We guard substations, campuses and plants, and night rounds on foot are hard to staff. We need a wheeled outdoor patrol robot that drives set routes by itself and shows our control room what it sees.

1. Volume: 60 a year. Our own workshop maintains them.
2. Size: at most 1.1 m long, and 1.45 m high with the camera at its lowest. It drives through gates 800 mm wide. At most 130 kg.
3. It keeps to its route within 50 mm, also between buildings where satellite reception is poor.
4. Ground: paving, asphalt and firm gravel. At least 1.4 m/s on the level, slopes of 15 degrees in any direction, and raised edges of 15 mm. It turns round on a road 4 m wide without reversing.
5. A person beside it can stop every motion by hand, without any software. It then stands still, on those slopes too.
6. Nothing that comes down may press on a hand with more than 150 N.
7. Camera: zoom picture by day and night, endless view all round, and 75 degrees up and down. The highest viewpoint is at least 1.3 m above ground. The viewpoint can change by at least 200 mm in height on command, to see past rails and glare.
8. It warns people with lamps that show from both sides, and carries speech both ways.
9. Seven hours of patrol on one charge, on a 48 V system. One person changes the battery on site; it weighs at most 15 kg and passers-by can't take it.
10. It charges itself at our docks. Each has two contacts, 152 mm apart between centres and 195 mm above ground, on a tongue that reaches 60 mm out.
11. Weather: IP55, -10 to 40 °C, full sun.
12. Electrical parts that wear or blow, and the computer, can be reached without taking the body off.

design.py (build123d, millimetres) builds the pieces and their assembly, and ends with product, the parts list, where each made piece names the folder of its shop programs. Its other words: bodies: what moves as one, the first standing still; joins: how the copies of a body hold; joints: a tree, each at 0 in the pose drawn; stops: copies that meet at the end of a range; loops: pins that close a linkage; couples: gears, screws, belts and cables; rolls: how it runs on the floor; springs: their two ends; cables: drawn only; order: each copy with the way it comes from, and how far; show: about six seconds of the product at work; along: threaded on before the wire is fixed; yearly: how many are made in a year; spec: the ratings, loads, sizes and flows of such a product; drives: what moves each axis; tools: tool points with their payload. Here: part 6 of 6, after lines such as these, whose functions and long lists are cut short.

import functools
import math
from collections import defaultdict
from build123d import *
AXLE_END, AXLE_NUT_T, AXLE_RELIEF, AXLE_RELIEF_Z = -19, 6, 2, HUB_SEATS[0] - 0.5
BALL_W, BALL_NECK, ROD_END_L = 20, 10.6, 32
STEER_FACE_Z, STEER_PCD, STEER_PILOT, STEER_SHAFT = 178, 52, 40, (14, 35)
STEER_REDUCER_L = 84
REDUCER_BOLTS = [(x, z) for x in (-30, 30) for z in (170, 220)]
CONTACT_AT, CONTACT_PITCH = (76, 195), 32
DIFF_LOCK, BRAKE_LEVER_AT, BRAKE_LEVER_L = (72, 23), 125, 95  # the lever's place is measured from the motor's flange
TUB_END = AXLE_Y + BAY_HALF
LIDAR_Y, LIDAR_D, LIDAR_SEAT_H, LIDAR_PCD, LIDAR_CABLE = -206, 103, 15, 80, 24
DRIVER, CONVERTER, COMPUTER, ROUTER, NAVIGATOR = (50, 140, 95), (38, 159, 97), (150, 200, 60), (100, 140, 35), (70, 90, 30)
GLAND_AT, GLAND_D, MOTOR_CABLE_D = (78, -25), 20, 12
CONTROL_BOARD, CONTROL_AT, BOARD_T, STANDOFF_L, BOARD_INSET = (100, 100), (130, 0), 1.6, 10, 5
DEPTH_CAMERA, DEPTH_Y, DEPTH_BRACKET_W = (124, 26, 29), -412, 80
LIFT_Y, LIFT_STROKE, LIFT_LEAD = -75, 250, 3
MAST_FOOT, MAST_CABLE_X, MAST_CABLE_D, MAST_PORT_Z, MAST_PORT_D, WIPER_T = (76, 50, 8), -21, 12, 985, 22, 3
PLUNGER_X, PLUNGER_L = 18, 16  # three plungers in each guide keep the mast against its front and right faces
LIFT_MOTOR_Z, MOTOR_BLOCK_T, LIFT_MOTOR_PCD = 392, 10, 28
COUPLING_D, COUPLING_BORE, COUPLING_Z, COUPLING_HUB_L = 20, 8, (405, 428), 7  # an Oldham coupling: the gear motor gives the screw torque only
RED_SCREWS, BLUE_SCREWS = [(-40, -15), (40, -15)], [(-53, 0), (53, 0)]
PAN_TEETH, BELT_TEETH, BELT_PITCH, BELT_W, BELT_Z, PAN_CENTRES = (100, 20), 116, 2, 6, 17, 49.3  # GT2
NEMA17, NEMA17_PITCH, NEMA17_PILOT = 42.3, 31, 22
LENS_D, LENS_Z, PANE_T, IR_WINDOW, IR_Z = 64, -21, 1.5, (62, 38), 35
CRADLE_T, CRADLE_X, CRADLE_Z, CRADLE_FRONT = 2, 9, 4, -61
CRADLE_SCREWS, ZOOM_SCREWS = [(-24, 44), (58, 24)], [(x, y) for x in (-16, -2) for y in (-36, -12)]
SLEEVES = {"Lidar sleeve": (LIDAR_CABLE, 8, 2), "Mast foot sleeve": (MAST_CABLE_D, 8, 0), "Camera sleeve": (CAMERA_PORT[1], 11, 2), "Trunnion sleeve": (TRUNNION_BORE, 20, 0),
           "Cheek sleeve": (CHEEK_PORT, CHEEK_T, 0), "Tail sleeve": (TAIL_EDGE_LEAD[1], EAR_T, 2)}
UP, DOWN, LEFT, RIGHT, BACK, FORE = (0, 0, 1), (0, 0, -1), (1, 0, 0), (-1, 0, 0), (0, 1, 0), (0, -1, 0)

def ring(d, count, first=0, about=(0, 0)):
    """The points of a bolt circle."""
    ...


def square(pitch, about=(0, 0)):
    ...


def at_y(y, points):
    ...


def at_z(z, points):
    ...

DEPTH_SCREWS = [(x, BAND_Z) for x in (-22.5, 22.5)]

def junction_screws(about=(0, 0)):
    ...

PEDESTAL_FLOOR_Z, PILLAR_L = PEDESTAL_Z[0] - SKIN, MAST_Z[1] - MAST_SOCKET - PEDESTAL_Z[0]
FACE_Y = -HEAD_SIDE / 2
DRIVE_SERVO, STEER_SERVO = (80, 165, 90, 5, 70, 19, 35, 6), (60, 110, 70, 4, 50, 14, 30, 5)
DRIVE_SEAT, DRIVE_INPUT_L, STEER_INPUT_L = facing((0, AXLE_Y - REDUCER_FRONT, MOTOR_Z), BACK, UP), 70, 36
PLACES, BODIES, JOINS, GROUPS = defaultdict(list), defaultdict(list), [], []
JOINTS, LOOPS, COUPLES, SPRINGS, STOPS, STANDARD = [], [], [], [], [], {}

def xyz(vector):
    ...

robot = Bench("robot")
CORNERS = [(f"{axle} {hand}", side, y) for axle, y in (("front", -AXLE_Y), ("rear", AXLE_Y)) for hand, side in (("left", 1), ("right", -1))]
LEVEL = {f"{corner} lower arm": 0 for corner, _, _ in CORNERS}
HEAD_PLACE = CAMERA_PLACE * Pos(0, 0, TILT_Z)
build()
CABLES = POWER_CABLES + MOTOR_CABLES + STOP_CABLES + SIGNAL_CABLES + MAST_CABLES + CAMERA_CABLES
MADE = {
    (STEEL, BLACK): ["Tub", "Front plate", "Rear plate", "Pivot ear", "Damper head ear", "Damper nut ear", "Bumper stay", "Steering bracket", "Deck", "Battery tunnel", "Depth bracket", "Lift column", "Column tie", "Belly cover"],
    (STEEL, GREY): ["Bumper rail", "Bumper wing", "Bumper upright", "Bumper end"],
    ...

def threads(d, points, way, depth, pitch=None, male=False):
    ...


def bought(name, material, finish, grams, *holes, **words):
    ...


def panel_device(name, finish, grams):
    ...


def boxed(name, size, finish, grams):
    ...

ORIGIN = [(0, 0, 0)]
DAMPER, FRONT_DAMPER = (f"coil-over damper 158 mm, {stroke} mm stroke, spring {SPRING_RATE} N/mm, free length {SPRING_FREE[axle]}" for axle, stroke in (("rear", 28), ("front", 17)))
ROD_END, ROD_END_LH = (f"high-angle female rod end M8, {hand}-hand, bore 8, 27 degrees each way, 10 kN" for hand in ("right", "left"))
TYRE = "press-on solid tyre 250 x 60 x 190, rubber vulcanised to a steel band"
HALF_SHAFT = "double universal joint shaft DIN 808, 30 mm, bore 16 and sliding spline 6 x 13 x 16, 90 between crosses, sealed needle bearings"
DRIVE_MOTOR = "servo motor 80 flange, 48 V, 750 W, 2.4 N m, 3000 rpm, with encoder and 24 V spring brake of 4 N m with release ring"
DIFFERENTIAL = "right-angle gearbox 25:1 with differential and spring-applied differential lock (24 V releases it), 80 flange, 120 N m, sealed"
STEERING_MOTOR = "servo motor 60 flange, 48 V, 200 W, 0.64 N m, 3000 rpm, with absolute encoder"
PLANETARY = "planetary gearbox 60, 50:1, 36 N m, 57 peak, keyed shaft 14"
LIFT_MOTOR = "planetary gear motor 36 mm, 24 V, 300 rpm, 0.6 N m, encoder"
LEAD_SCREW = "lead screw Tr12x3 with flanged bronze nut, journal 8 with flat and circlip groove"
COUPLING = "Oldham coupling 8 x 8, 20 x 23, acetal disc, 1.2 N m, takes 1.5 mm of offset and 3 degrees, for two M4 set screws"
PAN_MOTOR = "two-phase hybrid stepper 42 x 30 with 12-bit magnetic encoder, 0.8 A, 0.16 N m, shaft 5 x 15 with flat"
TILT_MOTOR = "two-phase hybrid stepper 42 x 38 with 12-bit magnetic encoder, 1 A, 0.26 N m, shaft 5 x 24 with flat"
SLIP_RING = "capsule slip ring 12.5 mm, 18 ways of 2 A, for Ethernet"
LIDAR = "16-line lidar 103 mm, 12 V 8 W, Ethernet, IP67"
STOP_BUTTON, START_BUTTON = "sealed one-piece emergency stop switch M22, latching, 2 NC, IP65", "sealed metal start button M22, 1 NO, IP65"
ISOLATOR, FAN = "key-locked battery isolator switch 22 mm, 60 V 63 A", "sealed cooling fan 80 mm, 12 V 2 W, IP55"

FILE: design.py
STEPPER_HOLES = threads(3, at_z(0, square(NEMA17_PITCH)), DOWN, 4.5)
BOUGHT = {
    **{name: {"bought": standard, "finish": "stainless steel"} for name, standard in STANDARD.items()},
    **{f"{name} ring {size}": {"bought": f"BEARING {size}"} for size in (6004, 6804, 608) for name in ("Inner", "Outer")},
    **{f"Shoulder screw {length}": bought(f"shoulder screw 10 x {length}, M8, ISO 7379, 12.9", "alloy steel 12.9", "blackened steel", round(14 + 0.62 * length), threads(8, [(0, 0, -2.8)], DOWN, 10.2, male=True))
       for length in (16, 30, 50)},
    "Disc screw": {"bought": "ISO7380 M4x10", "finish": "blackened steel"},
    "Black screw": {"bought": "ISO7380 M4x8", "finish": "blackened steel"},
    "Damper nut": {"bought": "ISO4032 M8"},
    "Jam nut": {"bought": "ISO4035 M8"},
    "Sensor nut": {"bought": "ISO4035 M8x1"},
    "Jam nut LH": bought("thin hex nut ISO 4035 M8, left-hand", "stainless steel", "stainless steel", 3.2, threads(8, ORIGIN, UP, 4)),
    "Gland nut": bought("hex lock nut M20x1.5, 24 across flats, 4 high", "brass", "nickel", 6, threads(GLAND_D, ORIGIN, UP, 4, 1.5)),
    "Cable gland": bought("cable gland M20x1.5 for 10 to 14 mm, IP68", "pa6", "black plastic", 9, threads(GLAND_D, ORIGIN, DOWN, 8, 1.5, True)),
    "Drain valve": bought("duckbill drain valve for a 10 mm hole, 3 mm panel, EPDM", "rubber", "black rubber", 0.6),
    "Floor pillar": bought("hexagon standoff M4 x 75, male-female, 7 across flats", "stainless steel", "stainless steel", 25, threads(4, ORIGIN, UP, 8, male=True), threads(4, [(0, 0, -PILLAR_L)], UP, 10)),
    "Guide plunger": bought("spring plunger M8 x 16 with acetal pin, 20 N", "stainless steel", "stainless steel", 4, threads(8, [(0, 0, 1.5)], UP, PLUNGER_L - 1.5, male=True)),
    "Arm shim": bought("shim ring DIN 988 10 x 16 x 1", "stainless steel", "stainless steel", 0.95),
    "Hatch screw": bought("captive tamper-proof screw M5 x 12, pin-in-hexagon, head 14", "stainless steel", "stainless steel", 6, threads(5, ORIGIN, DOWN, 12, male=True)),
    "Axle nut": bought("bearing lock nut KM 4, M20 x 1, self-locking", "steel", "blackened steel", 19, threads(20, ORIGIN, UP, AXLE_NUT_T, 1)),
    "Panel nut": bought("hex lock nut M22x1, 26 across flats, 2.5 high", "brass", "nickel", 4, threads(22, ORIGIN, UP, 2.5, 1)),
    "Aerial nut": bought("hex lock nut M16x1, 19 across flats, 2.5 high", "brass", "nickel", 2.3, threads(16, ORIGIN, UP, 2.5, 1)),
    "Standoff": bought("hexagon standoff M3 x 10, female-female, 5.5 across flats, brass", "brass", "brass", 1.7, threads(3, ORIGIN, UP, STANDOFF_L)),
    "Junction block": bought("sealed junction box 60 x 30 x 20 with ten keyed sockets, Ethernet switch and video server, IP67", "pa6", "grey plastic", 55, threads(4, at_z(0, junction_screws()), UP, 9)),
    "Mast socket": bought("keyed 17-pole hybrid socket M22x1, IP67", "brass", "nickel", 40, threads(MAST_PORT_D, ORIGIN, DOWN, 6, 1, True), threads(16, [(0, 0, 1)], DOWN, 10, 1)),
    "Mast plug": bought("keyed 17-pole hybrid plug with screw collar and two leads, IP67", "pa6", "black plastic", 35, threads(16, [(0, 0, 1)], DOWN, 9, 1, True)),
    "Board spacer": bought("spacer sleeve 3.2 x 6 x 6, nylon", "pa6", "white plastic", 0.14),
    "Pin circlip": bought("shaft circlip DIN 471 10 x 1, groove 9.6 x 1.1", "spring steel", "blackened spring steel", 0.43, flexible=True),
    "Spindle circlip": bought("shaft circlip DIN 471 20 x 1.2, groove 19 x 1.3", "spring steel", "blackened spring steel", 1.3, flexible=True),
    "Bore circlip": bought("bore circlip DIN 472 42 x 1.75, groove 44.5 x 1.85", "spring steel", "blackened spring steel", 5.4, flexible=True),
    "Thrust circlip": bought("bore circlip DIN 472 22 x 1, groove 23 x 1.1", "spring steel", "blackened spring steel", 1, flexible=True),
    "Journal circlip": bought("shaft circlip DIN 471 8 x 0.8, groove 7.6 x 0.9", "spring steel", "blackened spring steel", 0.24, flexible=True),
    "Spring pin": bought("slotted spring pin ISO 8752 6 x 30, heavy duty, 26.04 kN", "spring steel", "oiled spring steel", 3.9),
    "Bush": bought("flanged plain bush 10 x 12 x 15, flange 18, plastic", "pa6", "dark grey plastic", 0.96),
    "Tube plug": bought("tube end plug or cap, plug for tube 16 x 16 x 1-2", "polyethylene", "#c9cacc plastic", 1.3),
    "Grommet": bought("rubber grommet for a 50 mm hole, 50 x 42, 3 mm panel", "rubber", "black rubber", 7),
    **{name: bought(f"rubber cable sleeve for a {hole} mm hole, {length} long", "rubber", "black rubber", round(0.003 * hole * length + 0.1, 1)) for name, (hole, length, _) in SLEEVES.items()},
    "Deck seal": bought("self-adhesive EPDM foam sealing strip 3 x 3, 2.6 m long", "foam", "black foam", 4),
    "Waist seal": bought("self-adhesive EPDM foam sealing strip 24 x 4, white, 2.6 m long", "foam", "white foam", 36),
    **{name: bought(f"self-adhesive EPDM foam tape 18 x 3, {length} long", "foam", "black foam", grams) for name, length, grams in (("Side tape", 754, 6), ("End tape", 330, 3))},
    "Band tape": bought("acrylic foam glazing tape 12 x 2, adhesive on both sides, 1.7 m long", "foam", "black foam", 28),
    "Lamp pad": bought("insulating thermal pad 48 x 36 x 1, 5 W/mK", "silicone", "grey rubber", 4),
    "Lamp lens": bought("collimating LED lens 12 x 9, 15 degree beam", "acrylic", "clear", 0.8),
    "Lidar O-ring": {"bought": "ORING 90x2"},
    "Seal spacer": bought("spacer washer 5.3 x 10 x 2, nylon", "pa6", "black plastic", 0.13),
    "Fan spacer": bought("spacer sleeve 4.3 x 8 x 8, nylon", "pa6", "white plastic", 0.33),
    "Shim": bought("shim ring DIN 988 6 x 12 x 1", "steel", "zinc steel", 0.66),
    "Tyre": bought(TYRE, "rubber", "black rubber", 1220),
    "Tyre band": bought(TYRE, "steel", "black paint", 545),
    "Damper body": bought(DAMPER, "aluminium", "black paint", 150),
    "Damper rod": bought(DAMPER, "steel", "black paint", 110),
    "Damper spring": bought(DAMPER, "spring steel", "black paint", 156),
    "Front damper body": bought(FRONT_DAMPER, "aluminium", "black paint", 150),
    "Front damper rod": bought(FRONT_DAMPER, "steel", "black paint", 110),
    "Front damper spring": bought(FRONT_DAMPER, "spring steel", "black paint", 156),
    "Stroke spacer": bought(FRONT_DAMPER, "polyurethane", "black plastic", 4),
    **{f"Rod end{hand}": bought(name, "zinc steel", "zinc steel", 26, threads(8, [(0, 0, -ROD_END_L)], UP, 14)) for hand, name in (("", ROD_END), (" LH", ROD_END_LH))},
    **{f"Rod end ball{hand}": bought(name, "bearing steel", "chrome", 15) for hand, name in (("", ROD_END), (" LH", ROD_END_LH))},
    "Slip yoke": bought(HALF_SHAFT, "steel", "blackened steel", 100),
    "Joint yoke": bought(HALF_SHAFT, "steel", "blackened steel", 95),
    "Joint cross": bought(HALF_SHAFT, "steel", "blackened steel", 38),
    "Half shaft": bought(HALF_SHAFT, "steel", "blackened steel", 260),
    "Drive motor": bought(DRIVE_MOTOR, "aluminium", "black paint", 2600, threads(8, [(0, -DRIVE_SERVO[0] / 2, -BRAKE_LEVER_AT)], BACK, 12)),
    "Brake lever": bought("hand release lever M8 x 95 for a motor's spring brake, latching", "zinc steel", "black paint", 65, threads(8, ORIGIN, DOWN, 10, male=True)),
    "Drive rotor": bought(DRIVE_MOTOR, "steel", "ground steel", 900),
    "Differential": bought(DIFFERENTIAL, "aluminium", "black paint", 4200, threads(8, at_y(TUB_END, REDUCER_BOLTS), FORE, 16),
                           threads(5, [(DRIVE_SEAT * Pos(point)).position for point in at_z(0, ring(DRIVE_SERVO[2], 4, 45))], BACK, 12)),
    "Differential lock": bought(DIFFERENTIAL, "steel", "black paint", 480),
    "Differential input": bought(DIFFERENTIAL, "steel", "ground steel", 320),
    "Differential crown": bought(DIFFERENTIAL, "steel", "ground steel", 180),
    "Differential output": bought(DIFFERENTIAL, "steel", "ground steel", 197),
    "Steering motor": bought(STEERING_MOTOR, "aluminium", "black paint", 850),
    "Steering rotor": bought(STEERING_MOTOR, "steel", "ground steel", 300),
    "Planetary case": bought(PLANETARY, "steel", "aluminium", 850, threads(4, at_z(0, ring(STEER_SERVO[2], 4, 45)), UP, 12), threads(5, at_z(STEER_REDUCER_L, ring(STEER_PCD, 4, 45)), DOWN, 10)),
    "Planetary input": bought(PLANETARY, "steel", "ground steel", 100),
    "Planetary output": bought(PLANETARY, "steel", "ground steel", 330),
    "Lift motor": bought(LIFT_MOTOR, "steel", "zinc steel", 390, threads(3, at_z(0, ring(LIFT_MOTOR_PCD, 4, 45)), DOWN, 7)),
    "Lift motor shaft": bought(LIFT_MOTOR, "steel", "ground steel", 30),
    "Coupling": bought(COUPLING, "aluminium", "aluminium", 5.4, threads(4, [(COUPLING_BORE / 2, 0, COUPLING_HUB_L / 2)], LEFT, (COUPLING_D - COUPLING_BORE) / 2)),
    "Coupling disc": bought(COUPLING, "acetal", "black plastic", 2.4),
    "Lead screw": bought(LEAD_SCREW, "steel", "ground steel", 215),
    "Lead nut": bought(LEAD_SCREW, "bronze", "bronze", 52),
    "Limit sensor": bought("inductive proximity sensor M8 x 1, factor 1: 2 mm on aluminium too, 24 V, PNP", "brass", "nickel", 12, threads(8, ORIGIN, UP, 30, 1, True)),
    "Pan motor": bought(PAN_MOTOR, "laminated steel", "black paint", 140, STEPPER_HOLES),
    "Pan rotor": bought(PAN_MOTOR, "steel", "ground steel", 38),
    "Tilt motor": bought(TILT_MOTOR, "laminated steel", "black paint", 165, STEPPER_HOLES),
    "Tilt rotor": bought(TILT_MOTOR, "steel", "ground steel", 55),
    "Pan pulley": bought("timing pulley GT2, 100 teeth, 6 mm belt, no flanges, D bore 20", "aluminium 6061", "aluminium", 72),
    "Motor pulley": bought("timing pulley GT2, 20 teeth, 6 mm belt, D bore 5", "aluminium 6061", "aluminium", 3),
    "Pan belt": bought(f"timing belt round-tooth 2 mm, 6 wide, endless, {BELT_TEETH * BELT_PITCH} long, {BELT_TEETH} teeth", "rubber", "black rubber", 1.8, flexible=True),
    "Pan seal": bought("rotary shaft seal 30 x 42 x 5, type A, nbr", "rubber", "black rubber", 7),
    "Home sensor": bought("potted Hall switch 10 x 6 x 1.8, 3.3 V, 4 mT, with three leads", "pa6", "black plastic", 0.3),
    "Home magnet": {"bought": "MAGNET 5x1.5"},
    "Slip ring": bought(SLIP_RING, "pa6", "black plastic", 9),
    "Slip ring rotor": bought(SLIP_RING, "pa6", "black plastic", 4),
    "Zoom block": bought("30x zoom camera module with Ethernet encoder, 12 V 5 W", "aluminium", "black paint", 290, threads(3, at_z(CRADLE_Z, ZOOM_SCREWS), DOWN, 6)),
    "Lens window": bought("coated glass window 64 x 1.5", "glass", "clear", 12),
    "Display": bought("OLED status display 44 x 26, 3.3 V, I2C, with curved front", "pc", "black plastic", 12),
    "Lidar base": bought(LIDAR, "aluminium", "aluminium", 330, threads(4, at_z(0, ring(LIDAR_PCD, 3, 90)), UP, 10)),
    "Lidar window": bought(LIDAR, "pc", "black plastic", 480),
    "Lidar cap": bought(LIDAR, "aluminium", "aluminium", 90),
    "Wide camera": panel_device("wide-angle panel camera M22, 5 V 1 W, USB, IP67", "black plastic", 35),
    "Ranger": panel_device("ultrasonic range sensor M22, 0.1 to 3 m, 12 V, RS-485, IP67", "black plastic", 25),
    "Tail edge": bought("self-adhesive safety edge 20 x 18, 360 long, 2 NC, EPDM", "rubber", "black rubber", 110),
    "Pedestal edge": bought("self-adhesive safety edge 12 x 9, frame 130 x 196, opens at 15 N, EPDM", "rubber", "#c9cacc rubber", 50),
    "Depth camera": bought("stereo depth camera 124 x 26 x 29, 5 V 3 W, USB", "aluminium", "dark grey paint", 116, threads(4, at_y(DEPTH_Y, DEPTH_SCREWS), FORE, 7)),
    "Microphone": bought("microphone module with preamplifier, 12 V, IP65", "abs", "black plastic", 10),
    "Red lamp": bought("LED warning lamp, red, 24 V 4 W, 112 x 100", "pc", "#e02020 plastic", 120, threads(4, at_z(0, RED_SCREWS), UP, 7)),
    "Blue lamp": bought("LED warning lamp, blue, 24 V 6 W, 124 x 100", "pc", "#2828d0 plastic", 210),
    "Aerial": bought("GNSS, 4G and Wi-Fi stud aerial 80 x 24", "abs", "white plastic", 130, threads(16, ORIGIN, DOWN, 12, 1, True)),
    "Loudspeaker": bought("weatherproof speaker 78 mm, 8 ohm, 10 W", "zinc steel", "black paint", 177),
    "Fan frame": bought(FAN, "pbt, glass-filled", "black plastic", 44),
    "Fan rotor": bought(FAN, "pbt, glass-filled", "dark grey plastic", 30),
    "Stop button": panel_device(STOP_BUTTON, "yellow plastic", 42),
    "Stop button head": bought(STOP_BUTTON, "pa6", "red plastic", 14),
    "Start button": panel_device(START_BUTTON, "chrome", 30),
    "Start button head": bought(START_BUTTON, "pa6", "green plastic", 2),
    "Isolator": panel_device(ISOLATOR, "black plastic", 80),
    "Isolator knob": bought(ISOLATOR, "pa6", "red plastic", 6),
    "Charge socket": panel_device("charging socket 22 mm, 2 poles, 60 V 15 A, with cap", "black plastic", 30),
    "Charge contact": bought("charging contact block 60 V 15 A, copper face on an insulating base", "pa6", "copper", 70, threads(5, [(0, side * CONTACT_PITCH / 2, 0) for side in (-1, 1)], UP, 10)),
    "Battery": bought("LiFePO4 battery pack 48 V 24 Ah, 60 A peak, with handle, protection board that bars charging below 0 C, 100 W heater fed by the charger, thermistors and charge gauge on CAN", "aluminium", "dark grey paint", 12300),
    "Battery plug": bought("blind-mate battery connector, 2 poles of 75 A and 4 signal pins, its insert floats 1.5 mm each way", "pa6", "black plastic", 55),
    "Drive amplifier": boxed("servo amplifier 48 V, 25 A, 60 A peak, CAN, with two 24 V brake outputs and safe torque off", DRIVER, "black paint", 750),
    "Steering amplifier": boxed("servo amplifier 48 V, 10 A, 25 A peak, CAN, with safe torque off", DRIVER, "black paint", 600),
    "Converter 24 V": boxed("DC converter 48 V to 24 V, 150 W", CONVERTER, "aluminium", 650),
    "Converter 12 V": boxed("DC converter 48 V to 12 V, 150 W", CONVERTER, "aluminium", 650),
    "Contactor": bought("sealed contactor 100 A with precharge module (47 ohm) and mirror contact, coil 24 V 4 W", "pa6", "dark grey plastic", 280),
    "Main fuse": bought("covered fuse holder with MIDI fuse 58 V 40 A", "pa6", "black plastic", 60),
    "Bus block": bought("covered two-pole distribution block 100 A with four blade fuses", "pa6", "black plastic", 110),
    "Charge diode": bought("reverse-blocking diode module 100 V 30 A", "aluminium", "black plastic", 90),
    "Safety relay": bought("two-channel safety relay 24 V, three contacts of 6 A, monitored start and feedback loop", "pa6", "yellow plastic", 210),
    "Computer": bought("fanless computer 12 V 45 W, with CAN, RS-485, USB, Ethernet, audio amplifier and fused 12 V outlets", "aluminium", "dark grey paint", 1900),
    "Router": bought("4G and Wi-Fi router with five Ethernet ports, 12 V 6 W", "aluminium", "black paint", 420),
    "Navigation unit": bought("GNSS and inertial navigation unit, 12 V 3 W", "aluminium", "#c0281e paint", 200),
}

# Torque at each joint is the motor's, times the ratio, times the gearing's efficiency. The amplifiers hold the two servos' peaks to what their gearboxes bear.
DRIVES = [
    {"joint": "rear axle", "by": ["Drive motor-1", "Drive rotor-1"], "rated": 54, "peak": 120, "speed": 720, "brake": True},
    {"joint": "steering", "by": ["Steering motor-1", "Steering rotor-1"], "rated": 28, "peak": 55, "speed": 60},
    {"joint": "lift", "by": ["Lift motor-1", "Lift motor shaft-1"], "rated": 400, "peak": 550, "speed": 15},
    {"joint": "pan", "by": ["Pan motor-1", "Pan rotor-1"], "rated": 0.45, "peak": 0.6, "speed": 90},  # the camera board gives both steppers up to 0.66 A in 1/32 steps (0.011 degrees of pan, 0.014 of tilt), and a third of that at rest
    {"joint": "tilt", "by": ["Tilt motor-1", "Tilt rotor-1"], "rated": 0.5, "peak": 0.65, "speed": 60},
]

product = {
    "name": "Outdoor patrol security robot",
    "yearly": 60,
    "pieces": {**{name: {"folder": name.lower().replace(" ", "_"), "material": material, "finish": finish} for (material, finish), names in MADE.items() for name in names}, **BOUGHT},
    "bodies": dict(BODIES),
    # Every screw and nut of chassis, suspension, steering, wheels, lift and camera drives gets medium thread locker
    "joins": JOINS,
    "joints": JOINTS,
    "loops": LOOPS,
    "couples": COUPLES,
    "springs": SPRINGS,
    "stops": STOPS,
    "drives": DRIVES,
    "tools": [{"on": "Zoom block-1", "at": xyz((HEAD_PLACE * Pos(0, FACE_Y, LENS_Z)).position), "payload_kg": 0}],
    "rolls": {"along": list(FORE), "wheels": [[f"{corner} wheel", f"Tyre-{k + 1}"] for k, (corner, _, _) in enumerate(CORNERS)], "driven_by": "rear left wheel"},
    # 48 V rail: the battery (24 Ah, 60 A peak) feeds the bus block through its plug, the 40 A fuse and the isolator, on 10 mm2 cores. The converters and both charge inputs (15 A) have a blade fuse there.
    # The dock's contacts charge through the diode, so that they are dead until docked. The charge socket has shrouded pins under a cap. The battery's charge and temperature: its signal pins, to the computer's CAN bus. In frost its board bars charging, and feeds its heater from the charge inputs.
    # 48 V drive rail: from the bus block through the 100 A contactor, which precharges it for a second, to the drive amplifier (25 A, 60 A peak) and the steering amplifier (10 A, 25 A peak); the returns go to the bus block.
    # 24 V rail, 6 A: from its converter to the control board, and from its plug "stop" to the safety relay. 12 V rail, 12 A: from its converter to the computer, which passes it on, fused, with each data cable.
    # Stop: both contacts of each of the two stop buttons, in series with the tail edge's, hold the safety relay; the start button resets it through the contactor's mirror contact, so that a welded contactor bars a start.
    # Its first contact gives the 24 V rail ARMED (plug "stop"), the only feed of contactor coil (plug "coil"), lift bridge, brake and differential lock (plug "brake"), and pan and tilt (plug "mast").
    # Its other two contacts feed both channels of both amplifiers' safe torque off. So the stop cuts all five drives without any program, and brake and lock fall in.
    # Drive motor and brake: drive amplifier, orange cable of 4 x 4 mm2 and a pair; its encoder: green cable; differential lock: its second brake output. Steering motor and encoder: steering amplifier, likewise. Both amplifiers: CAN.
    # Lift motor and encoder: the control board's bridge, plug "lift" (2 A up; 0.36 A down: 99 N, and with the weight less the guides' drag 135 N). Limit sensors: plugs "low" and "high". Computer: RS-485, plug "link".
    # The pedestal's edge lies in series with the bridge's down input (plug "mast"): a touch stops the lowering, and leaves lifting free.
    # Up the mast: one coiled hybrid cable of 17 cores (12 V 3 A, ARMED 1 A, lamps, edge, Ethernet, RS-485), from the junction block on the deck to the mast's socket, and from its plug to the junction block in the pedestal.
    # There it feeds the red and blue lamps (plug "lamps"), the edge, the pedestal's camera and microphone, the camera board (ARMED, RS-485) and, through the slip ring, zoom block and infrared board (12 V, Ethernet).
    # Pan motor, its encoder and home switch: camera board, plug "pan". Tilt motor, its encoder and home switch: plug "tilt", through the slip ring. Display: plug "display".
    # Plugs "low" and "high", "pan" and "tilt", "coil" and "brake" are keyed, so that each fits only its own socket.
    # Lidar, depth camera, nose and rear cameras, the four rangers, navigation unit, router, loudspeaker and fan: the computer. Aerial: router and navigation unit.
    "cables": CABLES,
    "order": GROUPS + robot.steps,
    "show": [
        {"move": {"rear axle": 240, **LEVEL}, "seconds": 1.2},
        {"move": {"steering": 28, **LEVEL}, "seconds": 0.5},
        {"move": {"steering": -28, **LEVEL}, "seconds": 0.7},
        {"move": {"steering": 0, "lift": LIFT_STROKE, **LEVEL}, "seconds": 1.2},
        {"light": True, "move": {"pan": 100, "tilt": 35, **LEVEL}, "seconds": 1},
        {"move": {"pan": -80, "tilt": -25, **LEVEL}, "seconds": 1.2},
        {"move": {"pan": 0, "tilt": 0, "lift": 0, **LEVEL}, "seconds": 1},
    ],
    "spec": {"grams": 115000, "volts": 48, "run_hours": 7, "ip": 55},
}
